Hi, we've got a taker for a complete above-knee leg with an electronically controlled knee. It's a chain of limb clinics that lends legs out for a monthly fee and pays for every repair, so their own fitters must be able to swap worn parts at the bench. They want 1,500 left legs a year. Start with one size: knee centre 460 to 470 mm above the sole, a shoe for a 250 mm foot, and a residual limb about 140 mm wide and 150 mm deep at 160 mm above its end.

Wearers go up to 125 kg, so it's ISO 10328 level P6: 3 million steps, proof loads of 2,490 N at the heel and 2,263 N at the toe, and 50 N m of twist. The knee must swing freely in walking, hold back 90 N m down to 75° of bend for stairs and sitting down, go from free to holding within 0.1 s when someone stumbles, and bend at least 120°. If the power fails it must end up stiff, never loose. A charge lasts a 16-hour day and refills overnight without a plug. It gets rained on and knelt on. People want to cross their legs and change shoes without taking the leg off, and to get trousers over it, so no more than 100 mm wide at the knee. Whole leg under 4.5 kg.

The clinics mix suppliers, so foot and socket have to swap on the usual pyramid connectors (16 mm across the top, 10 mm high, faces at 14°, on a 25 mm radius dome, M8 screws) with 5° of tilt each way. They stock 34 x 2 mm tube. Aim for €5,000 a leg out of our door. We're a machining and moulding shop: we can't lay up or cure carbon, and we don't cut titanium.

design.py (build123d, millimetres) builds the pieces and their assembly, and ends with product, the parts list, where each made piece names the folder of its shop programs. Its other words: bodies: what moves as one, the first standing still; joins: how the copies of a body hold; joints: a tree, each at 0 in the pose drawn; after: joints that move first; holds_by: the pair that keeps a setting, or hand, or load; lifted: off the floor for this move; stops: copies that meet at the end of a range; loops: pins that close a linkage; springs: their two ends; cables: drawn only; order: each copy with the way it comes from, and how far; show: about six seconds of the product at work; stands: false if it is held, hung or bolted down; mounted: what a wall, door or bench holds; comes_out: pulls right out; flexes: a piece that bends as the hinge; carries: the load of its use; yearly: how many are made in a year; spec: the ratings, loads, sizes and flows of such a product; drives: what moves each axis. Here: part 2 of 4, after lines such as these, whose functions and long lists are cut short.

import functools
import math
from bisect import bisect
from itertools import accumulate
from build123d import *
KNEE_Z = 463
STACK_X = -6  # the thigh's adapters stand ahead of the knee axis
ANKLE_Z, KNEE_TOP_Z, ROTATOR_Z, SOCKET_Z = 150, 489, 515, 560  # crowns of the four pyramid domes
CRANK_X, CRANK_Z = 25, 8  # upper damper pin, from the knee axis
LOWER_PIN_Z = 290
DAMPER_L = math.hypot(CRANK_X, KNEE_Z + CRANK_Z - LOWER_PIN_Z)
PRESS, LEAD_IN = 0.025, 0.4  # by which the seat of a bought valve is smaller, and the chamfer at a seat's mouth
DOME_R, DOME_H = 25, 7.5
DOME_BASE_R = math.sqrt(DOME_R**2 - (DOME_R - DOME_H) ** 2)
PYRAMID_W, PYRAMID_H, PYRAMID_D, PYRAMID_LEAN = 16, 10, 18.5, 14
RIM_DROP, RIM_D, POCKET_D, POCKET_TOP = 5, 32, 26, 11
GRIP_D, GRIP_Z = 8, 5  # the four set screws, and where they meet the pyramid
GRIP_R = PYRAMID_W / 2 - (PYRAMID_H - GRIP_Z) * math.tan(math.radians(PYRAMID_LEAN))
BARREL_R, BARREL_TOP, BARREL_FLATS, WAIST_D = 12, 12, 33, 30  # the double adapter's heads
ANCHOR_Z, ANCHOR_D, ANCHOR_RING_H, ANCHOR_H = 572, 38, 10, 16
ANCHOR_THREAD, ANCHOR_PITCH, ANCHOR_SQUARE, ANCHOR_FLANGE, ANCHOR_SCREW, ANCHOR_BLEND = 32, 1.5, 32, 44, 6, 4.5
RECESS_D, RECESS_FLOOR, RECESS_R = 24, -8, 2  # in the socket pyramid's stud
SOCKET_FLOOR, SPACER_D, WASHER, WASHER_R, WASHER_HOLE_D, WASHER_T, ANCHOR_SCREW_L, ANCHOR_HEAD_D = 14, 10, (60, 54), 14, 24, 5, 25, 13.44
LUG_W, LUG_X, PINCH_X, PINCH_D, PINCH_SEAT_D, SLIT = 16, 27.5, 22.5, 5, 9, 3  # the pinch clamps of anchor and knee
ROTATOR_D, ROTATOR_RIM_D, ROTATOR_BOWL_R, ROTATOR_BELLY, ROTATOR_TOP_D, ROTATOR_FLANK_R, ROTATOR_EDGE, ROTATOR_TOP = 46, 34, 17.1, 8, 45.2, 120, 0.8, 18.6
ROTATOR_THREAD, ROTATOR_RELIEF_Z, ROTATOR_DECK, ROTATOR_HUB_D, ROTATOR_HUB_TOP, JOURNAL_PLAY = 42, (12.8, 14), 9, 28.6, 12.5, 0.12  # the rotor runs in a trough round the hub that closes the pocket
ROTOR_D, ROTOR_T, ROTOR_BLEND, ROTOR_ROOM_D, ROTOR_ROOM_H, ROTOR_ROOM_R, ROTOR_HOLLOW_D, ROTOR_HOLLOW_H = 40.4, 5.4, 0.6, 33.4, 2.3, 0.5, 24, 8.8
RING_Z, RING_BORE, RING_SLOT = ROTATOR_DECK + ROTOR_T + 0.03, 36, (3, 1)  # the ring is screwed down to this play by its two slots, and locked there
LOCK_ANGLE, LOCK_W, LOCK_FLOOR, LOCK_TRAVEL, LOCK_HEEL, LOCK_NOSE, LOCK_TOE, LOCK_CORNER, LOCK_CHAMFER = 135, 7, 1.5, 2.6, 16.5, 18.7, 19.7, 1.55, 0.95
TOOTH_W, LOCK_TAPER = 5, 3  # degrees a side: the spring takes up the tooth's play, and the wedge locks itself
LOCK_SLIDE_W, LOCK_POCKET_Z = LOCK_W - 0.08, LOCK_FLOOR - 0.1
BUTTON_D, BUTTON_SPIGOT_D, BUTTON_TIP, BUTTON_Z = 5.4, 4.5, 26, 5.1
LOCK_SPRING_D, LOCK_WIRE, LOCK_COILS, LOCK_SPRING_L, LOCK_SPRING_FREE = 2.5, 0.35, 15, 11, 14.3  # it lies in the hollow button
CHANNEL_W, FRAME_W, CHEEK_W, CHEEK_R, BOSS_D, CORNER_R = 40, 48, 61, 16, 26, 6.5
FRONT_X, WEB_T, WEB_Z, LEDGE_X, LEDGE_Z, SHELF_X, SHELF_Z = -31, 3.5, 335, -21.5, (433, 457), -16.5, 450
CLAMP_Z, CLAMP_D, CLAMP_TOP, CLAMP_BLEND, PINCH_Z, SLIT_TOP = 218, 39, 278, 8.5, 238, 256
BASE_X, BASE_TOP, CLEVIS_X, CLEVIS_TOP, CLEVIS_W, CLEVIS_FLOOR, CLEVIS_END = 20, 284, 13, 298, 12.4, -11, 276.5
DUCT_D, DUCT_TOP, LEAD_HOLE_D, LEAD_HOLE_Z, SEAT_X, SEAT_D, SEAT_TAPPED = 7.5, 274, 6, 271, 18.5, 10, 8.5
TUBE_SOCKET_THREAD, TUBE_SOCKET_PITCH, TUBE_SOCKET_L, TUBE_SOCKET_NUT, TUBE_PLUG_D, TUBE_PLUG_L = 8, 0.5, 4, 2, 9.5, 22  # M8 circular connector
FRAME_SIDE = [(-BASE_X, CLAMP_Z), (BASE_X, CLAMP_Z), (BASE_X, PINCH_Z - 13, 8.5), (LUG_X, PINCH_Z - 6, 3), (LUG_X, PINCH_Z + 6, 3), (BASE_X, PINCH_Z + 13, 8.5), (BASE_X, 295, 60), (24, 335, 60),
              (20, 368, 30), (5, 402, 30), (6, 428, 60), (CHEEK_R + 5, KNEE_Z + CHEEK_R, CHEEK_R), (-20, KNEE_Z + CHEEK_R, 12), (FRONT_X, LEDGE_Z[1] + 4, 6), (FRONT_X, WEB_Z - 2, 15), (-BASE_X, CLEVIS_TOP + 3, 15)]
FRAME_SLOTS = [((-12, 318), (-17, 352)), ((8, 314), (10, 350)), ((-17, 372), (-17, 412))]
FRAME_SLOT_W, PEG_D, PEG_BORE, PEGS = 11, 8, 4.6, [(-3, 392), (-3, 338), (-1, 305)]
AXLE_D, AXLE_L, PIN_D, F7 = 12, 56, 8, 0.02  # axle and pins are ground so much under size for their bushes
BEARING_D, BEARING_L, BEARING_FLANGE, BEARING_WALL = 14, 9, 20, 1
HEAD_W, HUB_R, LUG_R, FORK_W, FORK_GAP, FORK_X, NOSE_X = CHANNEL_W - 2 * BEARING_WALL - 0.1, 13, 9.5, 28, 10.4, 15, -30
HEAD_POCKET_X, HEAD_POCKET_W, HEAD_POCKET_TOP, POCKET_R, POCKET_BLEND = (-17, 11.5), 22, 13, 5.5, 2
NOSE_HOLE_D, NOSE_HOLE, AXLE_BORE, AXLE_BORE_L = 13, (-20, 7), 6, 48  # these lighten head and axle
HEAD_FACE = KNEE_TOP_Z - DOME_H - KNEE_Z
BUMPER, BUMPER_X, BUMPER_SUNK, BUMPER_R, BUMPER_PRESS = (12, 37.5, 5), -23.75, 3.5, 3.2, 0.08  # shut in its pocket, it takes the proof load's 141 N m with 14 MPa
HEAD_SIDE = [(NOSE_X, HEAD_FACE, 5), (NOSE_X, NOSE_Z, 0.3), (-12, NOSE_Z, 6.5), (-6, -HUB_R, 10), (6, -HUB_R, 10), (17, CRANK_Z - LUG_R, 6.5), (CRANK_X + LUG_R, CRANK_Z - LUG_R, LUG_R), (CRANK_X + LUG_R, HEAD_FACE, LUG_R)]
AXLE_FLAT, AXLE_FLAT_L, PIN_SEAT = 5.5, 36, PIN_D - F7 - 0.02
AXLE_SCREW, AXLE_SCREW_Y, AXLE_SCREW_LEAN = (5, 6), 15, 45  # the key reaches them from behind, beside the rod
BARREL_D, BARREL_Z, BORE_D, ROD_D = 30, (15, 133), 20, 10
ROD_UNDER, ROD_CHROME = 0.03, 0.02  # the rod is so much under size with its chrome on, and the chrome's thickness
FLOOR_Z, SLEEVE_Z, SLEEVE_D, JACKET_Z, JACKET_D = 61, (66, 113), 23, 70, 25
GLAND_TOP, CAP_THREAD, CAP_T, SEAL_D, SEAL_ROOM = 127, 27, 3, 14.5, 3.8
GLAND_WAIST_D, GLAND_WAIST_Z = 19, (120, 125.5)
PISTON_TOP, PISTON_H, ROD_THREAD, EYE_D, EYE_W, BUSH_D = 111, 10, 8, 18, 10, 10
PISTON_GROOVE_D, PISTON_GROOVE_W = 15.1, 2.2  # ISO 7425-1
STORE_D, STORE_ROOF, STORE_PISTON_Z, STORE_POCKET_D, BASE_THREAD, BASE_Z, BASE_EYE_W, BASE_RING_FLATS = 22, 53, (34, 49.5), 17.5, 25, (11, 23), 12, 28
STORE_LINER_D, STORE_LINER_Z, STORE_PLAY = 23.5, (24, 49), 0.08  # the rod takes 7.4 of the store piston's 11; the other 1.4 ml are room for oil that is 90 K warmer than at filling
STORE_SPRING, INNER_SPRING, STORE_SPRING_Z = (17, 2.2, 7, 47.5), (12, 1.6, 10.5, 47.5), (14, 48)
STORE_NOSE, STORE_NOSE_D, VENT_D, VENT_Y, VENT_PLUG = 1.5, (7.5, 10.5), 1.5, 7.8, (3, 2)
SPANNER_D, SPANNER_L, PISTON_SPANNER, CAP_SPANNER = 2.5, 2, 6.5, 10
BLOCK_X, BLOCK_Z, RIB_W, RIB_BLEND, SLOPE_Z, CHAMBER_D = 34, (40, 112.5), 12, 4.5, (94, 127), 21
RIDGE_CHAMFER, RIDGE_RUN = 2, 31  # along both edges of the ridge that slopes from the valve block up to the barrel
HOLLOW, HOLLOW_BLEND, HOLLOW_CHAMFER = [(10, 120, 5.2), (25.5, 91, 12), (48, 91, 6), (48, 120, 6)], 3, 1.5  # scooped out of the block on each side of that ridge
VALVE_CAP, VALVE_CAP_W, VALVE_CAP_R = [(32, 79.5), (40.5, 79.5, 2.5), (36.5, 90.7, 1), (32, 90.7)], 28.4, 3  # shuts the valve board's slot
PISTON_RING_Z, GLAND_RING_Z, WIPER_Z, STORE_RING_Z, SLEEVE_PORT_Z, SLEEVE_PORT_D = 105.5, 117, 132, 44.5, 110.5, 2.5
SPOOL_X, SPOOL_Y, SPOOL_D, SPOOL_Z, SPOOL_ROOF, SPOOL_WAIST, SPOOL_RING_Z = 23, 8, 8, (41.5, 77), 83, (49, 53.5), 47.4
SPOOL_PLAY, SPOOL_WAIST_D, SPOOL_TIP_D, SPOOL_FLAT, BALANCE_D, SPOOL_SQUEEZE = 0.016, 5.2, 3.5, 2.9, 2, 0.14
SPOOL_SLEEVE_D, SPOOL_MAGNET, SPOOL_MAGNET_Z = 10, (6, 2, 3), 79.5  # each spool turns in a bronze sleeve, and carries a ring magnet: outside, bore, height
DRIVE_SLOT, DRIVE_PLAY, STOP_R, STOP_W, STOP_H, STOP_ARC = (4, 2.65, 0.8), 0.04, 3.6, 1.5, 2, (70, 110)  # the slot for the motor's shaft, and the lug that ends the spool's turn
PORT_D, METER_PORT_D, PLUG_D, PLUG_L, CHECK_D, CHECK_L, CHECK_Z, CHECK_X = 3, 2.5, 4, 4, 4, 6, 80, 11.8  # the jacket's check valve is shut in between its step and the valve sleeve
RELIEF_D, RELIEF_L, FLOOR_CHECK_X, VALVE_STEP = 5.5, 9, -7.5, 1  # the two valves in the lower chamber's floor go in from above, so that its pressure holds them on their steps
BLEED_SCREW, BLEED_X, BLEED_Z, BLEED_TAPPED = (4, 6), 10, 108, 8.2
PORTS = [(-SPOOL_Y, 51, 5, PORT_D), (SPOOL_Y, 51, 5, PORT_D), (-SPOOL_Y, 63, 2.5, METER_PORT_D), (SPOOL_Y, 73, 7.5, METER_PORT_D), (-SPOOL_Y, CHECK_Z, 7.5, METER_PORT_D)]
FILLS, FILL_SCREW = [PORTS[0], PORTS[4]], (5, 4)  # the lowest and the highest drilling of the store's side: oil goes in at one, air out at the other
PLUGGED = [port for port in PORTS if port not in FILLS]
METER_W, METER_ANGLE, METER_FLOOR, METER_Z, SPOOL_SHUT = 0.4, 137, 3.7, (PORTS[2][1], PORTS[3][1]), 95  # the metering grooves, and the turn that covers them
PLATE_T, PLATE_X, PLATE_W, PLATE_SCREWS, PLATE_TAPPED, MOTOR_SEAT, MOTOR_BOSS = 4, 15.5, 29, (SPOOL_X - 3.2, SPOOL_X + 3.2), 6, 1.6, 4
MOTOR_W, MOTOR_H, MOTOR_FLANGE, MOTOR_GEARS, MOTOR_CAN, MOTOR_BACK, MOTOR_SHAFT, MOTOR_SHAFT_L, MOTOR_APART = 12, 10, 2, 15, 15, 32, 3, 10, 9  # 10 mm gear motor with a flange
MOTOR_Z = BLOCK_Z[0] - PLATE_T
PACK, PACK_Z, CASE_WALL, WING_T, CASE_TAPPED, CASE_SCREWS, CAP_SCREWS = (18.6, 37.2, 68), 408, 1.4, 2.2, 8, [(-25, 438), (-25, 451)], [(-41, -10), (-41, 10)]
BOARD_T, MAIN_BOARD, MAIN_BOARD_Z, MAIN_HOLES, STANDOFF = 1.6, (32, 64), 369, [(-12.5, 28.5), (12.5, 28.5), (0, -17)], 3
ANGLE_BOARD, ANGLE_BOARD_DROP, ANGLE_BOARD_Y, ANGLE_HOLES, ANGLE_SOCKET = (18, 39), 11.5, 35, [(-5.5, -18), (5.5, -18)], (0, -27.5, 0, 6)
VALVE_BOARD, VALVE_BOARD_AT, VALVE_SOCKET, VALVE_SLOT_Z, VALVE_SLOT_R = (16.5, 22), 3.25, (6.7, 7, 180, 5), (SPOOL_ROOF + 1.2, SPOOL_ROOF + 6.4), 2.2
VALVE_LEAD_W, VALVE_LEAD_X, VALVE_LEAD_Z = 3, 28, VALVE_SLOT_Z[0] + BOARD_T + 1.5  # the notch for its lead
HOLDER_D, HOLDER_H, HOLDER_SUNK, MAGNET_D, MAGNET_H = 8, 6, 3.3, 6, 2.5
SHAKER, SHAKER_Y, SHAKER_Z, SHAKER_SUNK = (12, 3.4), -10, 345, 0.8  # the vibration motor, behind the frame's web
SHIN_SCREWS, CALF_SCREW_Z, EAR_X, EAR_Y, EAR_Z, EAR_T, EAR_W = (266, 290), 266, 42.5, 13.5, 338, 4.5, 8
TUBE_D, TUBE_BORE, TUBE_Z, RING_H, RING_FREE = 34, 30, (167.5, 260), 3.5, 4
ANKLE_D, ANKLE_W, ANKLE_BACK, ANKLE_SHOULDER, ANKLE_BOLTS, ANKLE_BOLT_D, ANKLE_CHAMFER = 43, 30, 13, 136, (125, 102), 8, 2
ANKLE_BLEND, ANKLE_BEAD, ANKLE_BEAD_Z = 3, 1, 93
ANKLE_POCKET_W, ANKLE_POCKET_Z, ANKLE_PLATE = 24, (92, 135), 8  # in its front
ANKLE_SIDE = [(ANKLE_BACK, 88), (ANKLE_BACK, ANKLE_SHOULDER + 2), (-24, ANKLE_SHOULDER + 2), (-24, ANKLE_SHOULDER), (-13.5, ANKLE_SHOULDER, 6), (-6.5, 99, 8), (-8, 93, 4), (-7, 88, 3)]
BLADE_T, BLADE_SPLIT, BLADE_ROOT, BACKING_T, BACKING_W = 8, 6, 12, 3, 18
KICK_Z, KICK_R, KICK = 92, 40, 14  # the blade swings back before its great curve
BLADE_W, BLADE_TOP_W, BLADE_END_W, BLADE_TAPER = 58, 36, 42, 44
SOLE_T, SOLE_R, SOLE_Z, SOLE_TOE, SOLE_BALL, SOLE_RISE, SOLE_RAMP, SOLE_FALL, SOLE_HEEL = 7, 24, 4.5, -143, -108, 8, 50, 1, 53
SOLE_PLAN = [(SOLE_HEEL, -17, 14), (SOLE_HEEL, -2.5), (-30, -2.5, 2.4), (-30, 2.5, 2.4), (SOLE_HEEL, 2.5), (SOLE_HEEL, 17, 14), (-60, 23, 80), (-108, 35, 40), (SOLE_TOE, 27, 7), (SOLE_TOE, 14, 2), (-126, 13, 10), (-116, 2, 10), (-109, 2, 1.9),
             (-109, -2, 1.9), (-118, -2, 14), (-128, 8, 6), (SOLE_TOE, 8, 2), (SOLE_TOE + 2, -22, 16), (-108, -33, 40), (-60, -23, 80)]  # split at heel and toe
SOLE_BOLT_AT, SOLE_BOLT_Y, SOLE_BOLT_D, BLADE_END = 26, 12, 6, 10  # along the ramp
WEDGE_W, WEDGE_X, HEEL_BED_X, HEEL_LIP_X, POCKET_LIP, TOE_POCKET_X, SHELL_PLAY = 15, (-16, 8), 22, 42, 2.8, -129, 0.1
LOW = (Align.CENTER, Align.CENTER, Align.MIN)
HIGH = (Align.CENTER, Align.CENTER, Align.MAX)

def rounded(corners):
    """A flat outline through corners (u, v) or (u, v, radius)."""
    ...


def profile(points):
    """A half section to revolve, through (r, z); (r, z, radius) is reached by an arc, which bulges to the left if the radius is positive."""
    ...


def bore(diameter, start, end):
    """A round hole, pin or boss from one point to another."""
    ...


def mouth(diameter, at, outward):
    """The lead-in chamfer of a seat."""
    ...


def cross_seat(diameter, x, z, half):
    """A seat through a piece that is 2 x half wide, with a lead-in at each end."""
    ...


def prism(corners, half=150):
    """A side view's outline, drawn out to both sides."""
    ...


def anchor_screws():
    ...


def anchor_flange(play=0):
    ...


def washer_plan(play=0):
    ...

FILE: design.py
# ---------------------------------------------------------------- foot
def sole_line():
    """The sole spring's middle line, from the toe: flat, bend, ramp, bend, heel."""
    with BuildLine(Plane.XZ) as line:
        toe_flat = Line((SOLE_TOE - 2, SOLE_Z + SOLE_T / 2), (SOLE_BALL, SOLE_Z + SOLE_T / 2))
        rise = JernArc(toe_flat @ 1, toe_flat % 1, SOLE_R + SOLE_T / 2, SOLE_RISE)
        ramp = Line(rise @ 1, rise @ 1 + rise % 1 * SOLE_RAMP)
        fall = JernArc(ramp @ 1, ramp % 1, SOLE_R + SOLE_T / 2, -SOLE_RISE - SOLE_FALL)
        Line(fall @ 1, fall @ 1 + fall % 1 * (SOLE_HEEL + 2 - (fall @ 1).X))
    return line.wire()


def sole_plane(index):
    edge = sole_line().edges().sort_by(Axis.X)[index]
    start, end = sorted((edge @ 0, edge @ 1), key=lambda p: p.X)
    return Plane(start, x_dir=end - start, z_dir=(end - start).cross(Vector(0, 1, 0)))


def sole_ramp():
    return sole_plane(2)


def sole_heel():
    return sole_plane(4)


def sole_bolts():
    """On the sole spring's middle plane."""
    return [sole_ramp().location * Pos(SOLE_BOLT_AT, y, 0) for y in (-SOLE_BOLT_Y, SOLE_BOLT_Y)]


def leaf(line, thickness, width):
    with BuildSketch(Plane.XZ) as side:
        trace(Plane.XZ.to_local_coords(line), line_width=thickness)
    return extrude(side.sketch, width / 2, both=True, mode=Mode.PRIVATE)


def make_sole_spring():
    with BuildPart() as spring:
        add(leaf(sole_line(), SOLE_T, 80))
        extrude(rounded(SOLE_PLAN), 40, both=True, mode=Mode.INTERSECT)
        with Locations(*sole_bolts()):
            Cylinder(SOLE_BOLT_D / 2 + 0.3, 2 * SOLE_T, mode=Mode.SUBTRACT)
    return spring.part


def blade_run():
    """The centre and radius of the main spring's great curve, and its tail's length: the tail lies flat on the sole spring's ramp."""
    ramp, outward = sole_ramp(), Vector(1, 0, 0).rotate(Axis.Y, -KICK)
    start = Vector(ANKLE_BACK + BLADE_T / 2 + KICK_R, 0, KICK_Z) - outward * KICK_R
    radius = (ramp.to_local_coords(start).Z - (BLADE_T + SOLE_T) / 2) / (1 + ramp.z_dir.dot(outward))
    centre = start - outward * radius
    return centre, radius, ramp.to_local_coords(centre).X - BLADE_END


def make_main_spring():
    _, radius, tail = blade_run()
    with BuildLine(Plane.XZ) as line:
        top = Line((ANKLE_BACK + BLADE_T / 2, ANKLE_SHOULDER), (ANKLE_BACK + BLADE_T / 2, KICK_Z))
        kick = JernArc(top @ 1, top % 1, KICK_R, KICK)
        curve = JernArc(kick @ 1, kick % 1, radius, SOLE_RISE - 90 - KICK)
        Line(curve @ 1, curve @ 1 + curve % 1 * tail)
    with BuildPart() as spring:
        add(leaf(line.wire(), BLADE_T, BLADE_W))
        with BuildSketch(Plane.YZ):  # it narrows where the bending falls off: along the ankle block, and along the tail
            Polygon((BLADE_TOP_W / 2, ANKLE_SHOULDER), (BLADE_W / 2, ANKLE_SHOULDER - BLADE_TAPER), (BLADE_W / 2, ANKLE_SHOULDER), align=None)
            mirror(about=Plane.YZ)
        extrude(amount=ANKLE_BACK + 2 * BLADE_T, mode=Mode.SUBTRACT)
        with BuildSketch(sole_ramp()):
            Polygon((BLADE_END, BLADE_END_W / 2), (BLADE_END + tail, BLADE_W / 2), (BLADE_END, BLADE_W / 2), align=None)
            mirror(about=Plane.XZ)
            SlotCenterPoint((0, 0), (BLADE_END + tail - BLADE_ROOT, 0), BLADE_SPLIT)  # the split lets the sole follow a side slope
        extrude(amount=2 * BLADE_T, mode=Mode.SUBTRACT)
        with Locations(*sole_bolts()):
            Cylinder(SOLE_BOLT_D / 2 + 0.3, 3 * BLADE_T, mode=Mode.SUBTRACT)
        add([bore(ANKLE_BOLT_D + 0.4, (0, 0, z), (30, 0, z)) for z in ANKLE_BOLTS], mode=Mode.SUBTRACT)
    return spring.part


def make_heel_wedge():
    heel = sole_heel().offset(SOLE_T / 2)
    with BuildPart() as wedge:
        with Locations(heel.location * Pos(WEDGE_X[0] - heel.origin.X, 0, 0)):
            Box(WEDGE_X[1] - WEDGE_X[0], WEDGE_W, 26, align=(Align.MIN, Align.CENTER, Align.MIN))
        centre, reach = blade_run()[0], blade_run()[1] + BLADE_T / 2
        with Locations(Plane(centre, x_dir=sole_ramp().x_dir, z_dir=(0, 1, 0))):
            Cylinder(reach, 2 * WEDGE_W, mode=Mode.SUBTRACT)
            Box(60, 2 * reach, 2 * WEDGE_W, align=(Align.MAX, Align.CENTER, Align.CENTER), mode=Mode.SUBTRACT)
    return wedge.part


def make_backing_plate():
    apart = ANKLE_BOLTS[0] - ANKLE_BOLTS[1]
    with BuildPart() as plate:
        with BuildSketch():
            SlotCenterToCenter(apart, BACKING_W)
            with GridLocations(apart, 0, 2, 1):
                Circle(ANKLE_BOLT_D / 2 + 0.2, mode=Mode.SUBTRACT)
        extrude(amount=BACKING_T)
    return plate.part


def ankle_crown():
    """The half section of the ankle block's flange, dome and stub, from the dome's crown."""
    r, shoulder = ANKLE_D / 2, ANKLE_SHOULDER - ANKLE_Z
    return profile(dome() + [(r - ANKLE_CHAMFER, -DOME_H), (r, -DOME_H - ANKLE_CHAMFER), (r, shoulder), (0, shoulder)])


def cored(floor, depth, direction):
    """A casting's pocket, blended into its floor."""
    with BuildPart() as pocket:
        extrude(floor, depth, dir=direction)
        fillet(pocket.faces().sort_by(Axis((0, 0, 0), direction))[0].edges(), POCKET_BLEND)
    return pocket.part


def ankle_pocket():
    half, (low, high) = ANKLE_POCKET_W / 2, ANKLE_POCKET_Z
    return cored(Plane.YZ.offset(ANKLE_BACK - ANKLE_PLATE) * rounded([(-half, low, POCKET_R), (half, low, POCKET_R), (half, high, POCKET_R), (-half, high, POCKET_R)]), ANKLE_D, (-1, 0, 0))


def ankle_stem():
    """What lies under the flange."""
    with BuildPart() as stem:
        add(prism(ANKLE_SIDE, ANKLE_D / 2))
        Cylinder(ANKLE_D / 2, ANKLE_SHOULDER, align=LOW, mode=Mode.INTERSECT)
        with BuildSketch(Plane.YZ):  # the flanks blend into the flange, and into a bead at the foot
            with Locations((ANKLE_W / 2, ANKLE_BEAD_Z)):
                RectangleRounded(ANKLE_W, ANKLE_SHOULDER - ANKLE_BEAD_Z, ANKLE_BLEND, align=Align.MIN)
            with Locations((ANKLE_W / 2 + ANKLE_BEAD, 0)):
                Rectangle(ANKLE_W, ANKLE_BOLTS[1], align=Align.MIN)
            mirror(about=Plane.YZ)
        extrude(amount=ANKLE_D, both=True, mode=Mode.SUBTRACT)
        add(ankle_pocket(), mode=Mode.SUBTRACT)
    return stem.part


def make_ankle_block():
    """An investment casting, one piece with its pyramid."""
    with BuildPart() as block:
        add(ankle_stem())
        revolve(Pos(0, 0, ANKLE_Z) * ankle_crown(), Axis.Z)
        with Locations((0, 0, ANKLE_Z)):
            add(pyramid_cuts(), mode=Mode.SUBTRACT)
        add([bore(ANKLE_BOLT_D, (ANKLE_BACK, 0, z), (ANKLE_BACK - ANKLE_PLATE, 0, z)) for z in ANKLE_BOLTS], mode=Mode.SUBTRACT)
    return block.part


# ---------------------------------------------------------------- pyramids and receivers
def dome_z(r):
    return math.sqrt(DOME_R**2 - r**2) - DOME_R


def dome():
    """The half section of the pyramid's stub and its dome, from the axis to the dome's base."""
    r = PYRAMID_D / 2
    return [(0, PYRAMID_H), (r - 0.6, PYRAMID_H), (r, PYRAMID_H - 0.6), (r, dome_z(r)), (DOME_BASE_R, -DOME_H, DOME_R)]


def pyramid_cuts():
    root = PYRAMID_W / 2 - PYRAMID_H * math.tan(math.radians(PYRAMID_LEAN))
    return [prism([(root, 0), (PYRAMID_D, 0), (PYRAMID_D, PYRAMID_H), (PYRAMID_W / 2, PYRAMID_H)], PYRAMID_D).rotate(Axis.Z, angle) for angle in range(0, 360, 90)]


def seat():
    """The half section of a receiver's mouth, from its pocket's edge over the hollow seat."""
    return [(POCKET_D / 2, dome_z(POCKET_D / 2)), (math.sqrt(DOME_R**2 - (DOME_R - RIM_DROP) ** 2), -RIM_DROP, DOME_R)]


def grips(out=0):
    """The four set screws' places, so far out from the pyramid's faces."""
    return [Rot(0, 0, angle) * Pos(GRIP_R, 0, GRIP_Z) * Rot(0, 90 + PYRAMID_LEAN, 0) * Pos(0, 0, out) for angle in range(0, 360, 90)]


def relief(diameter, pitch, z, way):
    """The half section of an outside thread's relief, from its shoulder at z."""
    return [(diameter / 2 - 0.75 * pitch, z), (diameter / 2 - 0.75 * pitch, z + way * 1.5 * pitch), (diameter / 2, z + way * 1.5 * pitch)]


def socket_pyramid_blank():
    shoulder, r = SOCKET_Z - ANCHOR_Z, ANCHOR_THREAD / 2
    end = shoulder - ANCHOR_RING_H
    return profile(dome() + [(DOME_BASE_R, shoulder), *relief(ANCHOR_THREAD, ANCHOR_PITCH, shoulder, -1), (r, end + 1), (r - 1, end), (RECESS_D / 2, end),
                             (RECESS_D / 2, RECESS_FLOOR - RECESS_R), (RECESS_D / 2 - RECESS_R, RECESS_FLOOR, -RECESS_R), (0, RECESS_FLOOR)])


def make_socket_pyramid():
    with BuildPart() as pyramid:
        revolve(socket_pyramid_blank(), Axis.Z)
        add(pyramid_cuts(), mode=Mode.SUBTRACT)
    return pyramid.part


def lugged(diameter, reach, width, blend):
    """A circle with a rib toward +x, blended in."""
    with BuildSketch() as plan:
        Circle(diameter / 2)
        Rectangle(reach, width, align=(Align.MIN, Align.CENTER))
        fillet([v for v in plan.vertices() if 0 < v.X < diameter / 2 and abs(abs(v.Y) - width / 2) < 1e-3], blend)
    return plan.sketch


def pinch_holes(z, side):
    """Spot face, clearance hole and thread of a pinch screw whose head lies on that side."""
    return [bore(PINCH_SEAT_D, (PINCH_X, side * LUG_W / 2, z), (PINCH_X, side * 25, z)), bore(PINCH_D + 0.5, (PINCH_X, 0, z), (PINCH_X, side * 25, z)), bore(PINCH_D, (PINCH_X, 0, z), (PINCH_X, -side * 25, z))]


def anchor_blank():
    """The half section of the disc that the anchor is milled from."""
    r, out = ANCHOR_THREAD / 2, LUG_X + 1.5
    return profile([(r, 0), (out, 0), (out, ANCHOR_H), (r, ANCHOR_H)])


def make_anchor():
    """Ring and flange are one section, with a single slit through both."""
    with BuildPart() as anchor:
        extrude(lugged(ANCHOR_D, LUG_X, LUG_W, ANCHOR_BLEND), ANCHOR_RING_H)
        extrude(Pos(0, 0, ANCHOR_RING_H) * anchor_flange(), ANCHOR_H - ANCHOR_RING_H)
        Cylinder(ANCHOR_THREAD / 2, ANCHOR_H, align=LOW, mode=Mode.SUBTRACT)
        Box(LUG_X + 1, SLIT, ANCHOR_H, align=(Align.MIN, Align.CENTER, Align.MIN), mode=Mode.SUBTRACT)
        add(pinch_holes(ANCHOR_RING_H / 2, -1), mode=Mode.SUBTRACT)
        with Locations((0, 0, ANCHOR_RING_H)), Locations(*anchor_screws()):
            Cylinder(ANCHOR_SCREW / 2, ANCHOR_H, align=LOW, mode=Mode.SUBTRACT)
    return anchor.part


def make_anchor_washer():
    with BuildPart() as washer:
        extrude(washer_plan(), WASHER_T)
        Hole(WASHER_HOLE_D / 2)
        with Locations((0, 0, WASHER_T)), Locations(*anchor_screws()):
            CounterSinkHole(ANCHOR_SCREW / 2 + 0.3, ANCHOR_HEAD_D / 2, counter_sink_angle=90)
    return washer.part


def double_adapter_blank():
    apart = SOCKET_Z - ROTATOR_Z
    (r0, z0), (r1, z1, _) = seat()
    return profile([*seat(), (RIM_D / 2, z1), (WAIST_D / 2, BARREL_TOP, -BARREL_R), (WAIST_D / 2, apart - BARREL_TOP), (RIM_D / 2, apart - z1, -BARREL_R), (r1, apart - z1), (r0, apart - z0, DOME_R)])


def make_double_adapter():
    with BuildPart() as adapter:
        revolve(double_adapter_blank(), Axis.Z)
        Box(BARREL_FLATS, BARREL_FLATS, 200, rotation=(0, 0, 45), mode=Mode.INTERSECT)
        with Locations(Location(), Location((0, 0, SOCKET_Z - ROTATOR_Z), (180, 0, 0))), Locations(*grips()):
            Cylinder(GRIP_D / 2, 20, align=LOW, mode=Mode.SUBTRACT)
    return adapter.part


# ---------------------------------------------------------------- rotation adapter
def rotator_body_blank():
    r, lip, (low, high) = ROTATOR_THREAD / 2, ROTATOR_TOP_D / 2, ROTATOR_RELIEF_Z
    return profile([(0, POCKET_TOP), (POCKET_D / 2, POCKET_TOP), *seat(), (ROTATOR_RIM_D / 2, -RIM_DROP), (ROTATOR_D / 2, ROTATOR_BELLY, -ROTATOR_BOWL_R),
                    (lip, ROTATOR_TOP - ROTATOR_EDGE, -ROTATOR_FLANK_R), (lip - ROTATOR_EDGE, ROTATOR_TOP, -ROTATOR_EDGE),
                    (r, ROTATOR_TOP), (r, high), (r + 0.1, high), (r + 0.1, low), (r - 0.5, low), (r - 0.5, ROTATOR_HUB_TOP), (0, ROTATOR_HUB_TOP)])


def lock_way():
    """The plan of the slide's pocket."""
    start = LOCK_HEEL - LOCK_TRAVEL
    with BuildSketch() as way:
        with Locations((start, 0)):
            RectangleRounded(LOCK_TOE + 0.3 - start, LOCK_W, LOCK_CORNER, align=(Align.MIN, Align.CENTER))
    return way.sketch.rotate(Axis.Z, LOCK_ANGLE)


def tooth_plan(start, end, play=0, corner=()):
    half = lambda x: (TOOTH_W + play) / 2 - (x - LOCK_HEEL) * math.tan(math.radians(LOCK_TAPER))
    return rounded([(start, -half(start)), (end, -half(end), *corner), (end, half(end), *corner), (start, half(start))])


def lock_notch():
    """The plan of the rotor's notch, which runs out through its rim."""
    return tooth_plan(LOCK_HEEL - 2, ROTOR_D / 2 + 1, 0.02).rotate(Axis.Z, LOCK_ANGLE)


def make_rotator_body():
    """One bowl, from the knee's dome to the rim."""
    with BuildPart() as bowl:
        revolve(rotator_body_blank(), Axis.Z)
        with BuildSketch(Plane.XY.offset(ROTATOR_DECK)):
            Circle((ROTOR_D + JOURNAL_PLAY) / 2)
            Circle(ROTATOR_HUB_D / 2, mode=Mode.SUBTRACT)
        extrude(amount=ROTOR_T, mode=Mode.SUBTRACT)
        with Locations(*grips()):
            Cylinder(GRIP_D / 2, 22, align=LOW, mode=Mode.SUBTRACT)
        extrude(Pos(0, 0, LOCK_POCKET_Z) * lock_way(), ROTATOR_TOP, mode=Mode.SUBTRACT)
        add(bore(BUTTON_D + 0.2, (LOCK_NOSE, 0, BUTTON_Z), (BUTTON_TIP, 0, BUTTON_Z)).rotate(Axis.Z, LOCK_ANGLE), mode=Mode.SUBTRACT)
    return bowl.part


def rotor_blank():
    deck = ROTATOR_DECK + KNEE_TOP_Z - ROTATOR_Z
    top, ceiling, over_hub, roof = deck + ROTOR_T, deck + ROTOR_ROOM_H, deck + ROTATOR_HUB_TOP - ROTATOR_DECK + 0.3, deck + ROTOR_HOLLOW_H
    r, neck, room, hub, hollow = ROTOR_D / 2, DOME_BASE_R, ROTOR_ROOM_D / 2, ROTATOR_HUB_D / 2 + 0.3, ROTOR_HOLLOW_D / 2
    return profile(dome() + [(neck, top + ROTOR_BLEND), (neck + ROTOR_BLEND, top, -ROTOR_BLEND), (r - 0.3, top), (r, top - 0.3), (r, deck + 0.3), (r - 0.3, deck), (room, deck),
                             (room, ceiling - ROTOR_ROOM_R), (room - ROTOR_ROOM_R, ceiling, -ROTOR_ROOM_R), (hub, ceiling),
                             (hub, over_hub - ROTOR_ROOM_R), (hub - ROTOR_ROOM_R, over_hub, -ROTOR_ROOM_R), (hollow, over_hub), (hollow, roof), (0, roof)])


def make_rotor():
    with BuildPart() as rotor:
        revolve(rotor_blank(), Axis.Z)
        add(pyramid_cuts(), mode=Mode.SUBTRACT)
        extrude(Pos(0, 0, ROTATOR_DECK + KNEE_TOP_Z - ROTATOR_Z) * lock_notch(), ROTOR_ROOM_H, mode=Mode.SUBTRACT)
    return rotor.part


def rotator_ring_blank():
    r, out = RING_BORE / 2, ROTATOR_THREAD / 2
    return profile([(r + 0.5, RING_Z), (out, RING_Z), (out, ROTATOR_TOP), (r, ROTATOR_TOP), (r, RING_Z + 0.5)])


def make_rotator_ring():
    with BuildPart() as ring:
        revolve(rotator_ring_blank(), Axis.Z)
        with Locations((0, 0, ROTATOR_TOP)):
            Box(ROTATOR_D, *RING_SLOT, align=HIGH, mode=Mode.SUBTRACT)
    return ring.part


def lock_steps(stock=0):
    """The slide's tooth and foot: the plan and the top of each."""
    half, c = LOCK_SLIDE_W / 2 + stock, LOCK_CHAMFER + stock
    side = [(LOCK_TOE, half - c), (LOCK_TOE - c, half), (LOCK_HEEL + c, half), (LOCK_HEEL, half - c)]
    return {"Tooth": (tooth_plan(LOCK_HEEL, LOCK_NOSE, corner=[0.15]), ROTATOR_DECK + ROTOR_ROOM_H - 0.15), "Foot": (rounded(side + [(x, -y) for x, y in side[::-1]]), ROTATOR_DECK - 0.2)}


def make_lock_slide():
    with BuildPart() as slide:
        for plan, top in lock_steps().values():
            extrude(Pos(0, 0, LOCK_FLOOR) * plan, top - LOCK_FLOOR, dir=(0, 0, 1))
        add(bore(BUTTON_SPIGOT_D, (LOCK_HEEL, 0, BUTTON_Z), (LOCK_TOE, 0, BUTTON_Z)), mode=Mode.SUBTRACT)
    return slide.part


def make_lock_button():
    """From the slide's heel outward."""
    r, spigot, hole = BUTTON_D / 2, BUTTON_SPIGOT_D / 2 - 0.02, LOCK_SPRING_D / 2 + 0.15
    shoulder, floor, tip = LOCK_TOE - LOCK_HEEL, LOCK_SPRING_L - LOCK_TRAVEL, BUTTON_TIP - LOCK_HEEL
    with BuildPart() as button:
        revolve(profile([(hole, 0.2), (spigot, 0.2), (spigot, shoulder), (r, shoulder), (r, tip - 0.8), (r - 0.8, tip, -0.8), (0, tip), (0, floor), (hole, floor)]), Axis.Z)
    return button.part

def sleeve(outside, inside, length):
    """A plain tube, washer or coil spring, standing on z = 0."""
    with BuildPart() as tube:
        Cylinder(outside / 2, length, align=LOW)
        Cylinder(inside / 2, length, align=LOW, mode=Mode.SUBTRACT)
    return tube.part


def make_lock_spring():
    return sleeve(LOCK_SPRING_D, LOCK_SPRING_D - 2 * LOCK_WIRE, LOCK_SPRING_L)


# ---------------------------------------------------------------- knee
def head_seats():
    return [("Axle", AXLE_D, 0, 0, HEAD_W / 2), ("Damper pin", PIN_SEAT, CRANK_X, CRANK_Z, FORK_W / 2)]


def frame_seats():
    return [("Bushes", BEARING_D, 0, KNEE_Z, CHEEK_W / 2), ("Damper pin", PIN_SEAT, 0, LOWER_PIN_Z, FRAME_W / 2)]


def axle_screws():
    return [Pos(0, y, 0) * Rot(0, 90 + AXLE_SCREW_LEAN, 0) for y in (-AXLE_SCREW_Y, AXLE_SCREW_Y)]


def head_crown():
    """The half section of the head's dome and stub, from the dome's crown."""
    return profile(dome() + [(0, -DOME_H)])


def head_pocket():
    """Lightens the head from below."""
    (front, back), half = HEAD_POCKET_X, HEAD_POCKET_W / 2
    return cored(Pos(0, 0, HEAD_POCKET_TOP) * rounded([(front, -half, POCKET_R), (back, -half, POCKET_R), (back, half, POCKET_R), (front, half, POCKET_R)]), HEAD_POCKET_TOP + HUB_R, (0, 0, -1))


def make_knee_head():
    """An investment casting, one piece with its pyramid."""
    with BuildPart() as head:
        add(prism(HEAD_SIDE, HEAD_W / 2))
        with Locations((FORK_X - 1, 0, 0)), GridLocations(0, FORK_W + 10, 1, 2):
            Box(30, 10, 50, align=(Align.MIN, Align.CENTER, Align.CENTER), mode=Mode.SUBTRACT)
        with Locations((FORK_X, 0, 0)):
            Box(30, FORK_GAP, 50, align=(Align.MIN, Align.CENTER, Align.CENTER), mode=Mode.SUBTRACT)
        with Locations((STACK_X, 0, HEAD_FACE + DOME_H)):
            add(revolve(head_crown(), Axis.Z, mode=Mode.PRIVATE))
            add(pyramid_cuts(), mode=Mode.SUBTRACT)
        add(head_pocket(), mode=Mode.SUBTRACT)
        add(cross_seat(NOSE_HOLE_D, *NOSE_HOLE, HEAD_W / 2), mode=Mode.SUBTRACT)
        for _, diameter, x, z, half in head_seats():
            add(cross_seat(diameter, x, z, half), mode=Mode.SUBTRACT)
        with Locations(*axle_screws()):
            Cylinder(AXLE_SCREW[0] / 2, HUB_R + 4, align=LOW, mode=Mode.SUBTRACT)
    return head.part


def axle_blank():
    r, end = (AXLE_D - F7) / 2, AXLE_L / 2
    return profile([(0, AXLE_BORE_L - end), (AXLE_BORE / 2, AXLE_BORE_L - end), (AXLE_BORE / 2, -end), (r - 0.5, -end), (r, 0.5 - end), (r, end - 0.5), (r - 0.5, end),
                    (HOLDER_D / 2, end), (HOLDER_D / 2, end - HOLDER_SUNK + 0.6), (HOLDER_D / 2 - 0.6, end - HOLDER_SUNK, 0.6), (0, end - HOLDER_SUNK)])


def make_axle():
    with BuildPart() as axle:
        revolve(axle_blank(), Axis.Z)
        with Locations((0, AXLE_FLAT, 0)):
            Box(AXLE_D, 2, AXLE_FLAT_L, align=(Align.CENTER, Align.MIN, Align.CENTER), mode=Mode.SUBTRACT)
    return axle.part


def pin_blank(length):
    r = (PIN_D - F7) / 2
    return profile([(0, 0), (r - 0.25, 0), (r, 1), (r, length - 0.4), (r - 0.4, length), (0, length)])


def damper_pin(length):
    """Pressed in until it lies flush."""
    with BuildPart() as pin:
        revolve(pin_blank(length), Axis.Z)
    return pin.part


def make_upper_pin():
    return damper_pin(FORK_W)


def make_lower_pin():
    return damper_pin(FRAME_W)


def make_magnet_holder():
    with BuildPart() as holder:
        Cylinder(HOLDER_D / 2 - 0.03, HOLDER_H, align=LOW)
        chamfer(holder.edges().sort_by(Axis.Z)[0], 0.6)
        with Locations((0, 0, HOLDER_H)):
            Cylinder(MAGNET_D / 2 + 0.05, MAGNET_H, align=HIGH, mode=Mode.SUBTRACT)
    return holder.part


def make_axle_cap():
    r = BOSS_D / 2
    with BuildPart() as cap:
        revolve(profile([(0, 0), (r - 0.025, 0), (r - 0.025, -4.5), (r + 0.4, -5), (r + 2, -5), (r + 2, 0.5), (r + 1, 1.5), (0, 1.5)]), Axis.Z)
    return cap.part


def channel_views():
    """What is cut from the back: each outline as (y, z) corners, with the x of its floor."""
    half, r, top = CHANNEL_W / 2, CORNER_R, KNEE_Z + 2 * CHEEK_R
    view = lambda low, high, w=half, r=r: [(-w, low, r), (w, low, r), (w, high, r), (-w, high, r)]
    return [(view(BASE_TOP, top), CLEVIS_X), (view(CLEVIS_TOP, top), SHELF_X), (view(CLEVIS_TOP, SHELF_Z), LEDGE_X), (view(CLEVIS_TOP, LEDGE_Z[0]), FRONT_X + WEB_T), (view(CLEVIS_TOP, WEB_Z), FRONT_X - 1),
            (view(LEDGE_Z[1], top), FRONT_X - 1), (view(CLEVIS_END, CLEVIS_TOP + 10, CLEVIS_W / 2, 4.5), CLEVIS_FLOOR)]


def bumper_plan(more=0):
    with BuildSketch() as plan:
        RectangleRounded(BUMPER[0] + more, BUMPER[1] + more, BUMPER_R + more / 2)
    return plan.sketch


def frame_slots():
    with BuildSketch() as slots:
        for start, end in FRAME_SLOTS:
            SlotCenterPoint((Vector(start) + Vector(end)) / 2, end, FRAME_SLOT_W)
    return slots.sketch


def shaker_place():
    return Pos(FRONT_X + WEB_T - SHAKER_SUNK, SHAKER_Y, SHAKER_Z) * Rot(0, 90, 0)


def make_frame():
    with BuildPart() as frame:
        add(prism(FRAME_SIDE, FRAME_W / 2))
        add(bore(BOSS_D, (0, -CHEEK_W / 2, KNEE_Z), (0, CHEEK_W / 2, KNEE_Z)))
        with BuildSketch(Plane.XY.offset(CLAMP_Z)):  # the tube clamp
            Rectangle(80, 80)
            add(lugged(CLAMP_D, LUG_X + 2, LUG_W, CLAMP_BLEND), mode=Mode.SUBTRACT)
        extrude(amount=CLAMP_TOP - CLAMP_Z, mode=Mode.SUBTRACT)
        add([bore(TUBE_D + 0.04, (0, 0, CLAMP_Z), (0, 0, TUBE_Z[1])), mouth(TUBE_D + 0.04, (0, 0, CLAMP_Z), (0, 0, -1)), bore(DUCT_D, (0, 0, CLAMP_Z), (0, 0, DUCT_TOP))], mode=Mode.SUBTRACT)
        add(bore(TUBE_SOCKET_THREAD, (0, 0, TUBE_Z[1]), (0, 0, TUBE_Z[1] + TUBE_SOCKET_L + 1.5)), mode=Mode.SUBTRACT)
        with BuildSketch(Plane.YZ):
            SlotCenterPoint((0, CLAMP_Z), (0, SLIT_TOP), SLIT)
        extrude(amount=LUG_X + 1, mode=Mode.SUBTRACT)
        add(pinch_holes(PINCH_Z, 1), mode=Mode.SUBTRACT)
        for corners, floor in channel_views():
            extrude(Plane.YZ.offset(floor) * rounded(corners), 80, dir=(1, 0, 0), mode=Mode.SUBTRACT)
        with Locations((BUMPER_X, 0, LEDGE_Z[1])):  # the ledge is flat from wall to wall, and holds the bumper in a pocket
            Box(2 * BUMPER[0], CHANNEL_W, CORNER_R + 1, align=LOW, mode=Mode.SUBTRACT)
        extrude(Pos(BUMPER_X, 0, LEDGE_Z[1]) * bumper_plan(), -BUMPER_SUNK, mode=Mode.SUBTRACT)
        extrude(Plane.XZ * frame_slots(), FRAME_W, both=True, mode=Mode.SUBTRACT)
        for _, diameter, x, z, half in frame_seats():
            add(cross_seat(diameter, x, z, half), mode=Mode.SUBTRACT)
        add([mouth(BEARING_D, (0, side * CHANNEL_W / 2, KNEE_Z), (0, -side, 0)) for side in (-1, 1)], mode=Mode.SUBTRACT)
        add([bore(PEG_D, (x, -FRAME_W, z), (x, FRAME_W, z)) for x, z in PEGS], mode=Mode.SUBTRACT)
        add(bore(LEAD_HOLE_D, (0, 0, LEAD_HOLE_Z), (0, -FRAME_W, LEAD_HOLE_Z)), mode=Mode.SUBTRACT)
        add([bore(3, (x, side * FRAME_W / 2, z), (x, side * (FRAME_W / 2 - CASE_TAPPED), z)) for x, z in CASE_SCREWS for side in (-1, 1)], mode=Mode.SUBTRACT)
        add([bore(2.5, (x, CHANNEL_W / 2, KNEE_Z + z), (x, FRAME_W / 2, KNEE_Z + z)) for x, z in ANGLE_HOLES], mode=Mode.SUBTRACT)
        add([bore(2.5, (FRONT_X, -u, MAIN_BOARD_Z + v), (FRONT_X + WEB_T, -u, MAIN_BOARD_Z + v)) for u, v in MAIN_HOLES], mode=Mode.SUBTRACT)
        with Locations(shaker_place()):
            Cylinder(SHAKER[0] / 2 + 0.15, SHAKER[1], align=LOW, mode=Mode.SUBTRACT)
        for side, z in [*[(-1, z) for z in SHIN_SCREWS], (1, CALF_SCREW_Z)]:
            add([bore(SEAT_D, (side * SEAT_X, 0, z), (side * 30, 0, z)), bore(3, (side * (SEAT_X - SEAT_TAPPED), 0, z), (side * 30, 0, z))], mode=Mode.SUBTRACT)
    return frame.part


def make_bumper():
    with BuildPart() as bumper:
        extrude(bumper_plan(BUMPER_PRESS), BUMPER[2])
    return bumper.part


# ---------------------------------------------------------------- damper
def groove(r, z, cord, way, squeeze=0.2):
    """The half section of an O-ring's groove, cut from radius r inward (-1) or outward (1), in rising z."""
    half, root = 0.65 * cord + 0.025, r + way * (1 - squeeze) * cord
    return [(r, z - half), (root, z - half), (root, z + half), (r, z + half)]


def block_plan():
    with BuildSketch() as plan:
        Circle(BARREL_D / 2)
        Rectangle(BLOCK_X, BARREL_D, align=(Align.MIN, Align.CENTER))
        fillet(plan.vertices().group_by(Axis.X)[-1], 3.5)
    return plan.sketch


def floor_valves():
    return [("Relief valve", 0, RELIEF_D), ("Check valve", FLOOR_CHECK_X, CHECK_D)]


def valve_slot():
    """The valve board's slot, seen from the back."""
    (low, high), end, r = VALVE_SLOT_Z, VALVE_BOARD[1] / 2 + VALVE_SLOT_R, VALVE_SLOT_R
    return Plane.YZ.offset(SPOOL_X + VALVE_BOARD_AT - VALVE_BOARD[0] / 2) * rounded([(-end, low, r), (end, low, r), (end, high, r), (-end, high, r)])


def ridge_plane():
    """The ridge's back: x runs up the slope from its foot."""
    foot, top = Vector(BLOCK_X, 0, SLOPE_Z[0]), Vector(BARREL_D / 2 + 0.2, 0, SLOPE_Z[1])
    return Plane(foot, x_dir=top - foot, z_dir=(top - foot).cross(Vector(0, -1, 0)))


def ridge_side():
    """What is cut from the block's inner side: the hollow with its blended floor, its chamfered mouth, and the ridge's stopped chamfer."""
    with BuildPart() as hollow:
        extrude(Plane.XZ.offset(-RIB_W / 2) * rounded(HOLLOW), BARREL_D / 2, dir=(0, 1, 0))
        fillet(hollow.faces().sort_by(Axis.Y)[0].edges(), HOLLOW_BLEND)
    with BuildPart() as lip:
        extrude(Plane.XZ.offset(HOLLOW_CHAMFER + 0.5 - BARREL_D / 2) * offset(rounded(HOLLOW), HOLLOW_CHAMFER + 0.5, mode=Mode.PRIVATE), 4, dir=(0, 1, 0))
        chamfer(lip.faces().sort_by(Axis.Y)[0].edges(), HOLLOW_CHAMFER + 1)
    with BuildPart() as bevel:
        with BuildSketch(ridge_plane().offset(-RIDGE_CHAMFER - 0.48)):
            with Locations((RIDGE_RUN / 2, -RIB_W / 2 - 0.5)):
                SlotCenterToCenter(RIDGE_RUN, 2 * RIDGE_CHAMFER + 2)
        extrude(amount=2 * RIDGE_CHAMFER)
        chamfer(bevel.faces().sort_by(Axis(ridge_plane().origin, ridge_plane().z_dir))[0].edges(), RIDGE_CHAMFER + 0.98)
    return [hollow.part, lip.part, bevel.part]


def make_cylinder():
    low, high = BARREL_Z
    with BuildPart() as cylinder:
        add(bore(BARREL_D, (0, 0, low), (0, 0, high)))
        extrude(Pos(0, 0, BLOCK_Z[0]) * block_plan(), BLOCK_Z[1] - BLOCK_Z[0])
        extrude(Pos(0, 0, BLOCK_Z[1]) * lugged(BARREL_D, BLOCK_X, RIB_W, RIB_BLEND), SLOPE_Z[1] - BLOCK_Z[1])
        add(prism([(BLOCK_X, SLOPE_Z[0]), (BLOCK_X, SLOPE_Z[1]), (BARREL_D / 2 + 0.2, SLOPE_Z[1])]), mode=Mode.SUBTRACT)
        for cut in ridge_side():
            add([cut, cut.mirror(Plane.XZ)], mode=Mode.SUBTRACT)
        steps = [(CAP_THREAD, GLAND_TOP - 1.5, high), (CAP_THREAD - 1, GLAND_TOP - 4, high), (JACKET_D, JACKET_Z, high), (SLEEVE_D, SLEEVE_Z[0], high), (CHAMBER_D, FLOOR_Z, high),
                 (STORE_D + 0.5, low, STORE_ROOF), (STORE_LINER_D, low, STORE_LINER_Z[1]), (BASE_THREAD - 1, low, BASE_Z[1] + 4), (BASE_THREAD, low, BASE_Z[1] + 1.5)]
        for diameter, start, end in steps:
            add(bore(diameter, (0, 0, start), (0, 0, end)), mode=Mode.SUBTRACT)
        add(mouth(JACKET_D, (0, 0, GLAND_TOP - 4), (0, 0, 1)), mode=Mode.SUBTRACT)
        for _, x, diameter in floor_valves():
            add([bore(diameter - PRESS, (x, 0, STORE_ROOF + VALVE_STEP), (x, 0, FLOOR_Z)), bore(diameter - 1.5, (x, 0, STORE_ROOF), (x, 0, FLOOR_Z))], mode=Mode.SUBTRACT)
        for y in (-SPOOL_Y, SPOOL_Y):
            foot = (SPOOL_X, y, BLOCK_Z[0])
            add([bore(SPOOL_SLEEVE_D, foot, (SPOOL_X, y, SPOOL_ROOF)), mouth(SPOOL_SLEEVE_D, foot, (0, 0, -1))], mode=Mode.SUBTRACT)
        extrude(valve_slot(), BLOCK_X, dir=(1, 0, 0), mode=Mode.SUBTRACT)
        with Locations((VALVE_LEAD_X, 0, VALVE_LEAD_Z)):
            Box(BLOCK_X, BARREL_D, VALVE_LEAD_W, align=(Align.MIN, Align.MIN, Align.CENTER), mode=Mode.SUBTRACT)
        add([bore(diameter, (BLOCK_X, y, z), (end, y, z)) for y, z, end, diameter in PORTS], mode=Mode.SUBTRACT)
        add([bore(PLUG_D, (BLOCK_X, y, z), (BLOCK_X - PLUG_L, y, z)) for y, z, *_ in PLUGGED], mode=Mode.SUBTRACT)  # each plug stands on a step while its ball is driven in
        add([bore(FILL_SCREW[0], (BLOCK_X, y, z), (SPOOL_X, y, z)) for y, z, *_ in FILLS], mode=Mode.SUBTRACT)
        add(bore(CHECK_D - PRESS, (SPOOL_X, -SPOOL_Y, CHECK_Z), (CHECK_X, -SPOOL_Y, CHECK_Z)), mode=Mode.SUBTRACT)
        add(bore(BLEED_SCREW[0], (BLEED_X, -BARREL_D / 2, BLEED_Z), (BLEED_X, BLEED_TAPPED - BARREL_D / 2, BLEED_Z)), mode=Mode.SUBTRACT)  # bleeds the upper chamber
        add([bore(3, (x, 0, BLOCK_Z[0]), (x, 0, BLOCK_Z[0] + PLATE_TAPPED)) for x in PLATE_SCREWS], mode=Mode.SUBTRACT)
    return cylinder.part


def make_valve_cap():
    with BuildPart() as cap:
        add(prism(VALVE_CAP, BARREL_D / 2))
        with BuildSketch(Plane.XY.offset(BLOCK_Z[0])):
            RectangleRounded(VALVE_CAP[1][0] - 0.5, VALVE_CAP_W, VALVE_CAP_R, align=(Align.MIN, Align.CENTER))
            add(block_plan(), mode=Mode.SUBTRACT)
        extrude(amount=BLOCK_Z[1], mode=Mode.INTERSECT)
        with Locations((BLOCK_X, 0, VALVE_SLOT_Z[0] + BOARD_T / 2)):  # it sits on the board's edge
            Box(1.6, VALVE_BOARD[1] + 0.6, BOARD_T + 0.6, mode=Mode.SUBTRACT)
        add(bore(FILL_SCREW[0] + 1, (SPOOL_X, -SPOOL_Y, CHECK_Z), (2 * BLOCK_X, -SPOOL_Y, CHECK_Z)), mode=Mode.SUBTRACT)  # the upper fill screw stays in reach
    return cap.part


def liner_blank():
    r, out, (low, high) = BORE_D / 2, SLEEVE_D / 2 + 0.02, SLEEVE_Z
    return profile([(r, low), (out - 0.4, low), (out, low + 0.8), (out, high), (r + 0.5, high), (r, high - 1)])


def make_cylinder_liner():
    with BuildPart() as liner:
        revolve(liner_blank(), Axis.Z)
        for way in ((SLEEVE_D, 0), (0, SLEEVE_D)):
            add(bore(SLEEVE_PORT_D, (-way[0], -way[1], SLEEVE_PORT_Z), (*way, SLEEVE_PORT_Z)), mode=Mode.SUBTRACT)
    return liner.part


def store_liner_blank():
    r, out, (low, high) = STORE_D / 2, STORE_LINER_D / 2 + 0.02, STORE_LINER_Z
    return profile([(r + 0.4, low), (out, low), (out, high - 0.8), (out - 0.2, high), (r, high), (r, low + 1.2)])


def make_store_liner():
    """The ground track of the store piston's ring."""
    with BuildPart() as liner:
        revolve(store_liner_blank(), Axis.Z)
    return liner.part


def valve_sleeve_blank():
    r, out, low, high = SPOOL_D / 2, (SPOOL_SLEEVE_D + PRESS) / 2, BLOCK_Z[0], SPOOL_ROOF
    return profile([(r + LEAD_IN, low), (out, low), (out, high - 1), (out - 0.3, high), (r, high), (r, low + 1)])


def sleeve_ports():
    """The height and bore of each; one sleeve suits both valves."""
    return sorted({(z, diameter) for _, z, _, diameter in PORTS})


def make_valve_sleeve():
    """Pressed in on a mandrel that lines its ports up with the drillings, and then honed to its spool."""
    with BuildPart() as bush:
        revolve(valve_sleeve_blank(), Axis.Z)
        add([bore(diameter, (-SPOOL_D, 0, z), (SPOOL_D, 0, z)) for z, diameter in sleeve_ports()], mode=Mode.SUBTRACT)
    return bush.part


def rod_blank():
    """From the eye's centre."""
    r, eye, shoulder = (ROD_D - ROD_UNDER) / 2, EYE_D / 2, PISTON_TOP - DAMPER_L
    end = shoulder - PISTON_H + 0.5
    return profile([(0, eye), (eye, 0, eye), (r, -math.sqrt(eye**2 - r**2), eye), (r, shoulder + 1.2), (r - 0.4, shoulder), *relief(ROD_THREAD, 1, shoulder, -1), (ROD_THREAD / 2, end + 0.7), (ROD_THREAD / 2 - 0.7, end), (0, end)])


def eye_cuts(width, top):
    """The two flats and the bush's hole of an eye at the origin."""
    return [bore(BUSH_D, (0, -EYE_D, 0), (0, EYE_D, 0)), *[Solid.make_box(2 * EYE_D, EYE_D, EYE_D + top, Plane((-EYE_D, y, -EYE_D))) for y in (width / 2, -width / 2 - EYE_D)]]


def make_rod():
    with BuildPart() as rod:
        revolve(rod_blank(), Axis.Z)
        add(eye_cuts(EYE_W, EYE_D), mode=Mode.SUBTRACT)
    return rod.part


def piston_blank():
    r, low, root = BORE_D / 2 - 0.025, PISTON_TOP - PISTON_H, PISTON_GROOVE_D / 2
    under, over = PISTON_RING_Z - PISTON_GROOVE_W / 2, PISTON_RING_Z + PISTON_GROOVE_W / 2
    return profile([(ROD_THREAD / 2, low), (r - 0.5, low), (r, low + 0.5), (r, under), (root, under), (root, over), (r, over), (r, PISTON_TOP - 1), (r - 1, PISTON_TOP), (ROD_THREAD / 2, PISTON_TOP)])


def spanner_holes(radius, z):
    return [Pos(0, y, z) for y in (-radius, radius)]


def make_piston():
    with BuildPart() as piston:
        revolve(piston_blank(), Axis.Z)
        with Locations(*spanner_holes(PISTON_SPANNER, PISTON_TOP - PISTON_H)):
            Cylinder(SPANNER_D / 2, SPANNER_L, align=LOW, mode=Mode.SUBTRACT)
    return piston.part


def make_gland():
    r, guide, low, floor = JACKET_D / 2 - 0.025, ROD_D / 2 + 0.01, SLEEVE_Z[1], GLAND_TOP - SEAL_ROOM
    waist, (under, over) = GLAND_WAIST_D / 2, GLAND_WAIST_Z
    with BuildPart() as gland:
        revolve(profile([(guide, low), (r - 0.5, low), (r, low + 0.5), *groove(r, GLAND_RING_Z, 1.5, -1), (r, under), (waist, under), (waist, over), (r, over), (r, GLAND_TOP),
                         (SEAL_D / 2 + 0.3, GLAND_TOP), (SEAL_D / 2, GLAND_TOP - 0.8), (SEAL_D / 2, floor), (guide, floor)]), Axis.Z)
    return gland.part


def gland_cap_blank():
    r, seat_z, hole = CAP_THREAD / 2, BARREL_Z[1], ROD_D / 2 + 0.1
    return profile([(hole, GLAND_TOP), *groove(hole, WIPER_Z, 1.4, 1), (hole, seat_z + CAP_T), (BARREL_D / 2 - 0.6, seat_z + CAP_T), (BARREL_D / 2, seat_z + CAP_T - 0.6), (BARREL_D / 2, seat_z),
                    *relief(CAP_THREAD, 1, seat_z, -1), (r, GLAND_TOP + 0.6), (r - 0.6, GLAND_TOP)])


def make_gland_cap():
    with BuildPart() as cap:
        revolve(gland_cap_blank(), Axis.Z)
        with Locations(*spanner_holes(CAP_SPANNER, BARREL_Z[1] + CAP_T)):
            Cylinder(SPANNER_D / 2, SPANNER_L, align=HIGH, mode=Mode.SUBTRACT)
    return cap.part


def make_store_piston():
    r, (low, high), pocket, (hole, rim) = (STORE_D - STORE_PLAY) / 2, STORE_PISTON_Z, STORE_POCKET_D / 2, (d / 2 for d in STORE_NOSE_D)
    with BuildPart() as piston:
        revolve(profile([(0, STORE_SPRING_Z[1]), (pocket, STORE_SPRING_Z[1]), (pocket, low), (r, low), *groove(r, STORE_RING_Z, 1.5, -1), (r, high - 0.5), (r - 0.5, high), (rim, high), (rim, high + STORE_NOSE), (hole, high + STORE_NOSE), (hole, high), (0, high)]), Axis.Z)
    return piston.part


def store_coil(outside, wire, *_):
    return sleeve(outside, outside - 2 * wire, STORE_SPRING_Z[1] - STORE_SPRING_Z[0])


def make_store_spring():
    return store_coil(*STORE_SPRING)


def make_inner_spring():
    return store_coil(*INNER_SPRING)


def base_cap_blank():
    r, eye, (low, high) = BASE_THREAD / 2, EYE_D / 2, BASE_Z
    return profile([(0, -eye), (eye, 0, -eye), (eye, low), (r, low), (r, high - 0.6), (r - 0.6, high), (STORE_POCKET_D / 2, high), (STORE_POCKET_D / 2, STORE_SPRING_Z[0]), (0, STORE_SPRING_Z[0])])


def make_base_cap():
    """It is screwed in until its eye stands square to the valve block, and the base ring locks it there."""
    with BuildPart() as cap:
        revolve(base_cap_blank(), Axis.Z)
        add(eye_cuts(BASE_EYE_W, BASE_Z[0]), mode=Mode.SUBTRACT)
        add(bore(VENT_D, (0, VENT_Y, 0), (0, VENT_Y, BASE_Z[1])), mode=Mode.SUBTRACT)  # the room behind the store's piston breathes through a plug
        add(bore(VENT_PLUG[0], (0, VENT_Y, 0), (0, VENT_Y, BASE_Z[0] + VENT_PLUG[1])), mode=Mode.SUBTRACT)
    return cap.part


def make_base_ring():
    with BuildPart() as ring:
        add(sleeve(BARREL_D, BASE_THREAD, CAP_T))
        Box(BARREL_D + 1, BASE_RING_FLATS, CAP_T, align=LOW, mode=Mode.INTERSECT)
    return ring.part


def spool_groove():
    return groove((SPOOL_D - SPOOL_PLAY) / 2, SPOOL_RING_Z, 1, -1, SPOOL_SQUEEZE)


def spool_blank():
    r, waist, tip, pin, (low, high) = (SPOOL_D - SPOOL_PLAY) / 2, SPOOL_WAIST_D / 2, SPOOL_TIP_D / 2, SPOOL_MAGNET[1] / 2 - 0.05, SPOOL_Z
    return profile([(0, low), (r, low), *spool_groove(), (r, SPOOL_WAIST[0]), (waist, SPOOL_WAIST[0]), (waist, SPOOL_WAIST[1]), (r, SPOOL_WAIST[1]),
                    (r, high - 0.5), (r - 0.5, high), (tip, high), (tip, SPOOL_MAGNET_Z), (pin, SPOOL_MAGNET_Z), (pin, SPOOL_ROOF - 0.3), (0, SPOOL_ROOF - 0.3)])


def drive_slot():
    """The motor's flatted shaft turns the spool by this slot, and floats in it."""
    with BuildSketch() as slot:
        with Locations((0, MOTOR_SHAFT / 2 - 0.5 + DRIVE_PLAY)):
            RectangleRounded(*DRIVE_SLOT, align=(Align.CENTER, Align.MAX))
    return slot.sketch


def stop_arc(start, end, width):
    with BuildSketch() as arc:
        with BuildLine():
            CenterArc((0, 0), STOP_R, start, end - start)
        SlotArc(arc.pending_edges[0], width)
    return arc.sketch


def stop_way():
    """The notch in the spool's end in which the motor plate's lug stands."""
    return stop_arc(STOP_ARC[0] - SPOOL_SHUT, STOP_ARC[1], STOP_W)


def make_spool():
    """A rotary throttle. Its flats lead from the port to the waist and set the swing up to 62 degrees; from there to 84 grooves that run out meter the stance.
    All of them are in pairs, and a cross hole takes the pressure to the drilling opposite the port, so that the oil doesn't press the spool aside."""
    with BuildPart() as spool:
        revolve(spool_blank(), Axis.Z)
        with PolarLocations(0, 2):
            with Locations((SPOOL_FLAT, 0, SPOOL_WAIST[1] - 1)):
                Box(SPOOL_D, SPOOL_D, SPOOL_ROOF, align=(Align.MIN, Align.CENTER, Align.MIN), mode=Mode.SUBTRACT)
            with Locations(*[Rot(0, 0, METER_ANGLE) * Pos(METER_FLOOR, 0, z) for z in METER_Z]):
                Box(SPOOL_D, SPOOL_D, METER_W, align=(Align.MIN, Align.CENTER, Align.CENTER), mode=Mode.SUBTRACT)
        add([bore(BALANCE_D, (0, -SPOOL_D, z), (0, SPOOL_D, z)) for z in METER_Z], mode=Mode.SUBTRACT)
        extrude(Pos(0, 0, SPOOL_Z[0]) * drive_slot(), MOTOR_Z + MOTOR_SHAFT_L + 0.3 - SPOOL_Z[0], mode=Mode.SUBTRACT)
        extrude(Pos(0, 0, SPOOL_Z[0]) * stop_way(), STOP_H + 0.2, dir=(0, 0, 1), mode=Mode.SUBTRACT)
    return spool.part


def motor_screws():
    return [(SPOOL_X + x, y) for y in (-SPOOL_Y, SPOOL_Y) for x in (-MOTOR_APART / 2, MOTOR_APART / 2)]


def motor_plate_plan():
    return rounded([(x, side * PLATE_W / 2, 2.5) for x, side in ((PLATE_X, -1), (BLOCK_X, -1), (BLOCK_X, 1), (PLATE_X, 1))])


def spool_pilot():
    with BuildSketch() as pilot:
        Circle(SPOOL_D / 2 - 0.02)
    return pilot.sketch


def stop_lug():
    return stop_arc(*STOP_ARC, STOP_W - 0.06) & spool_pilot()
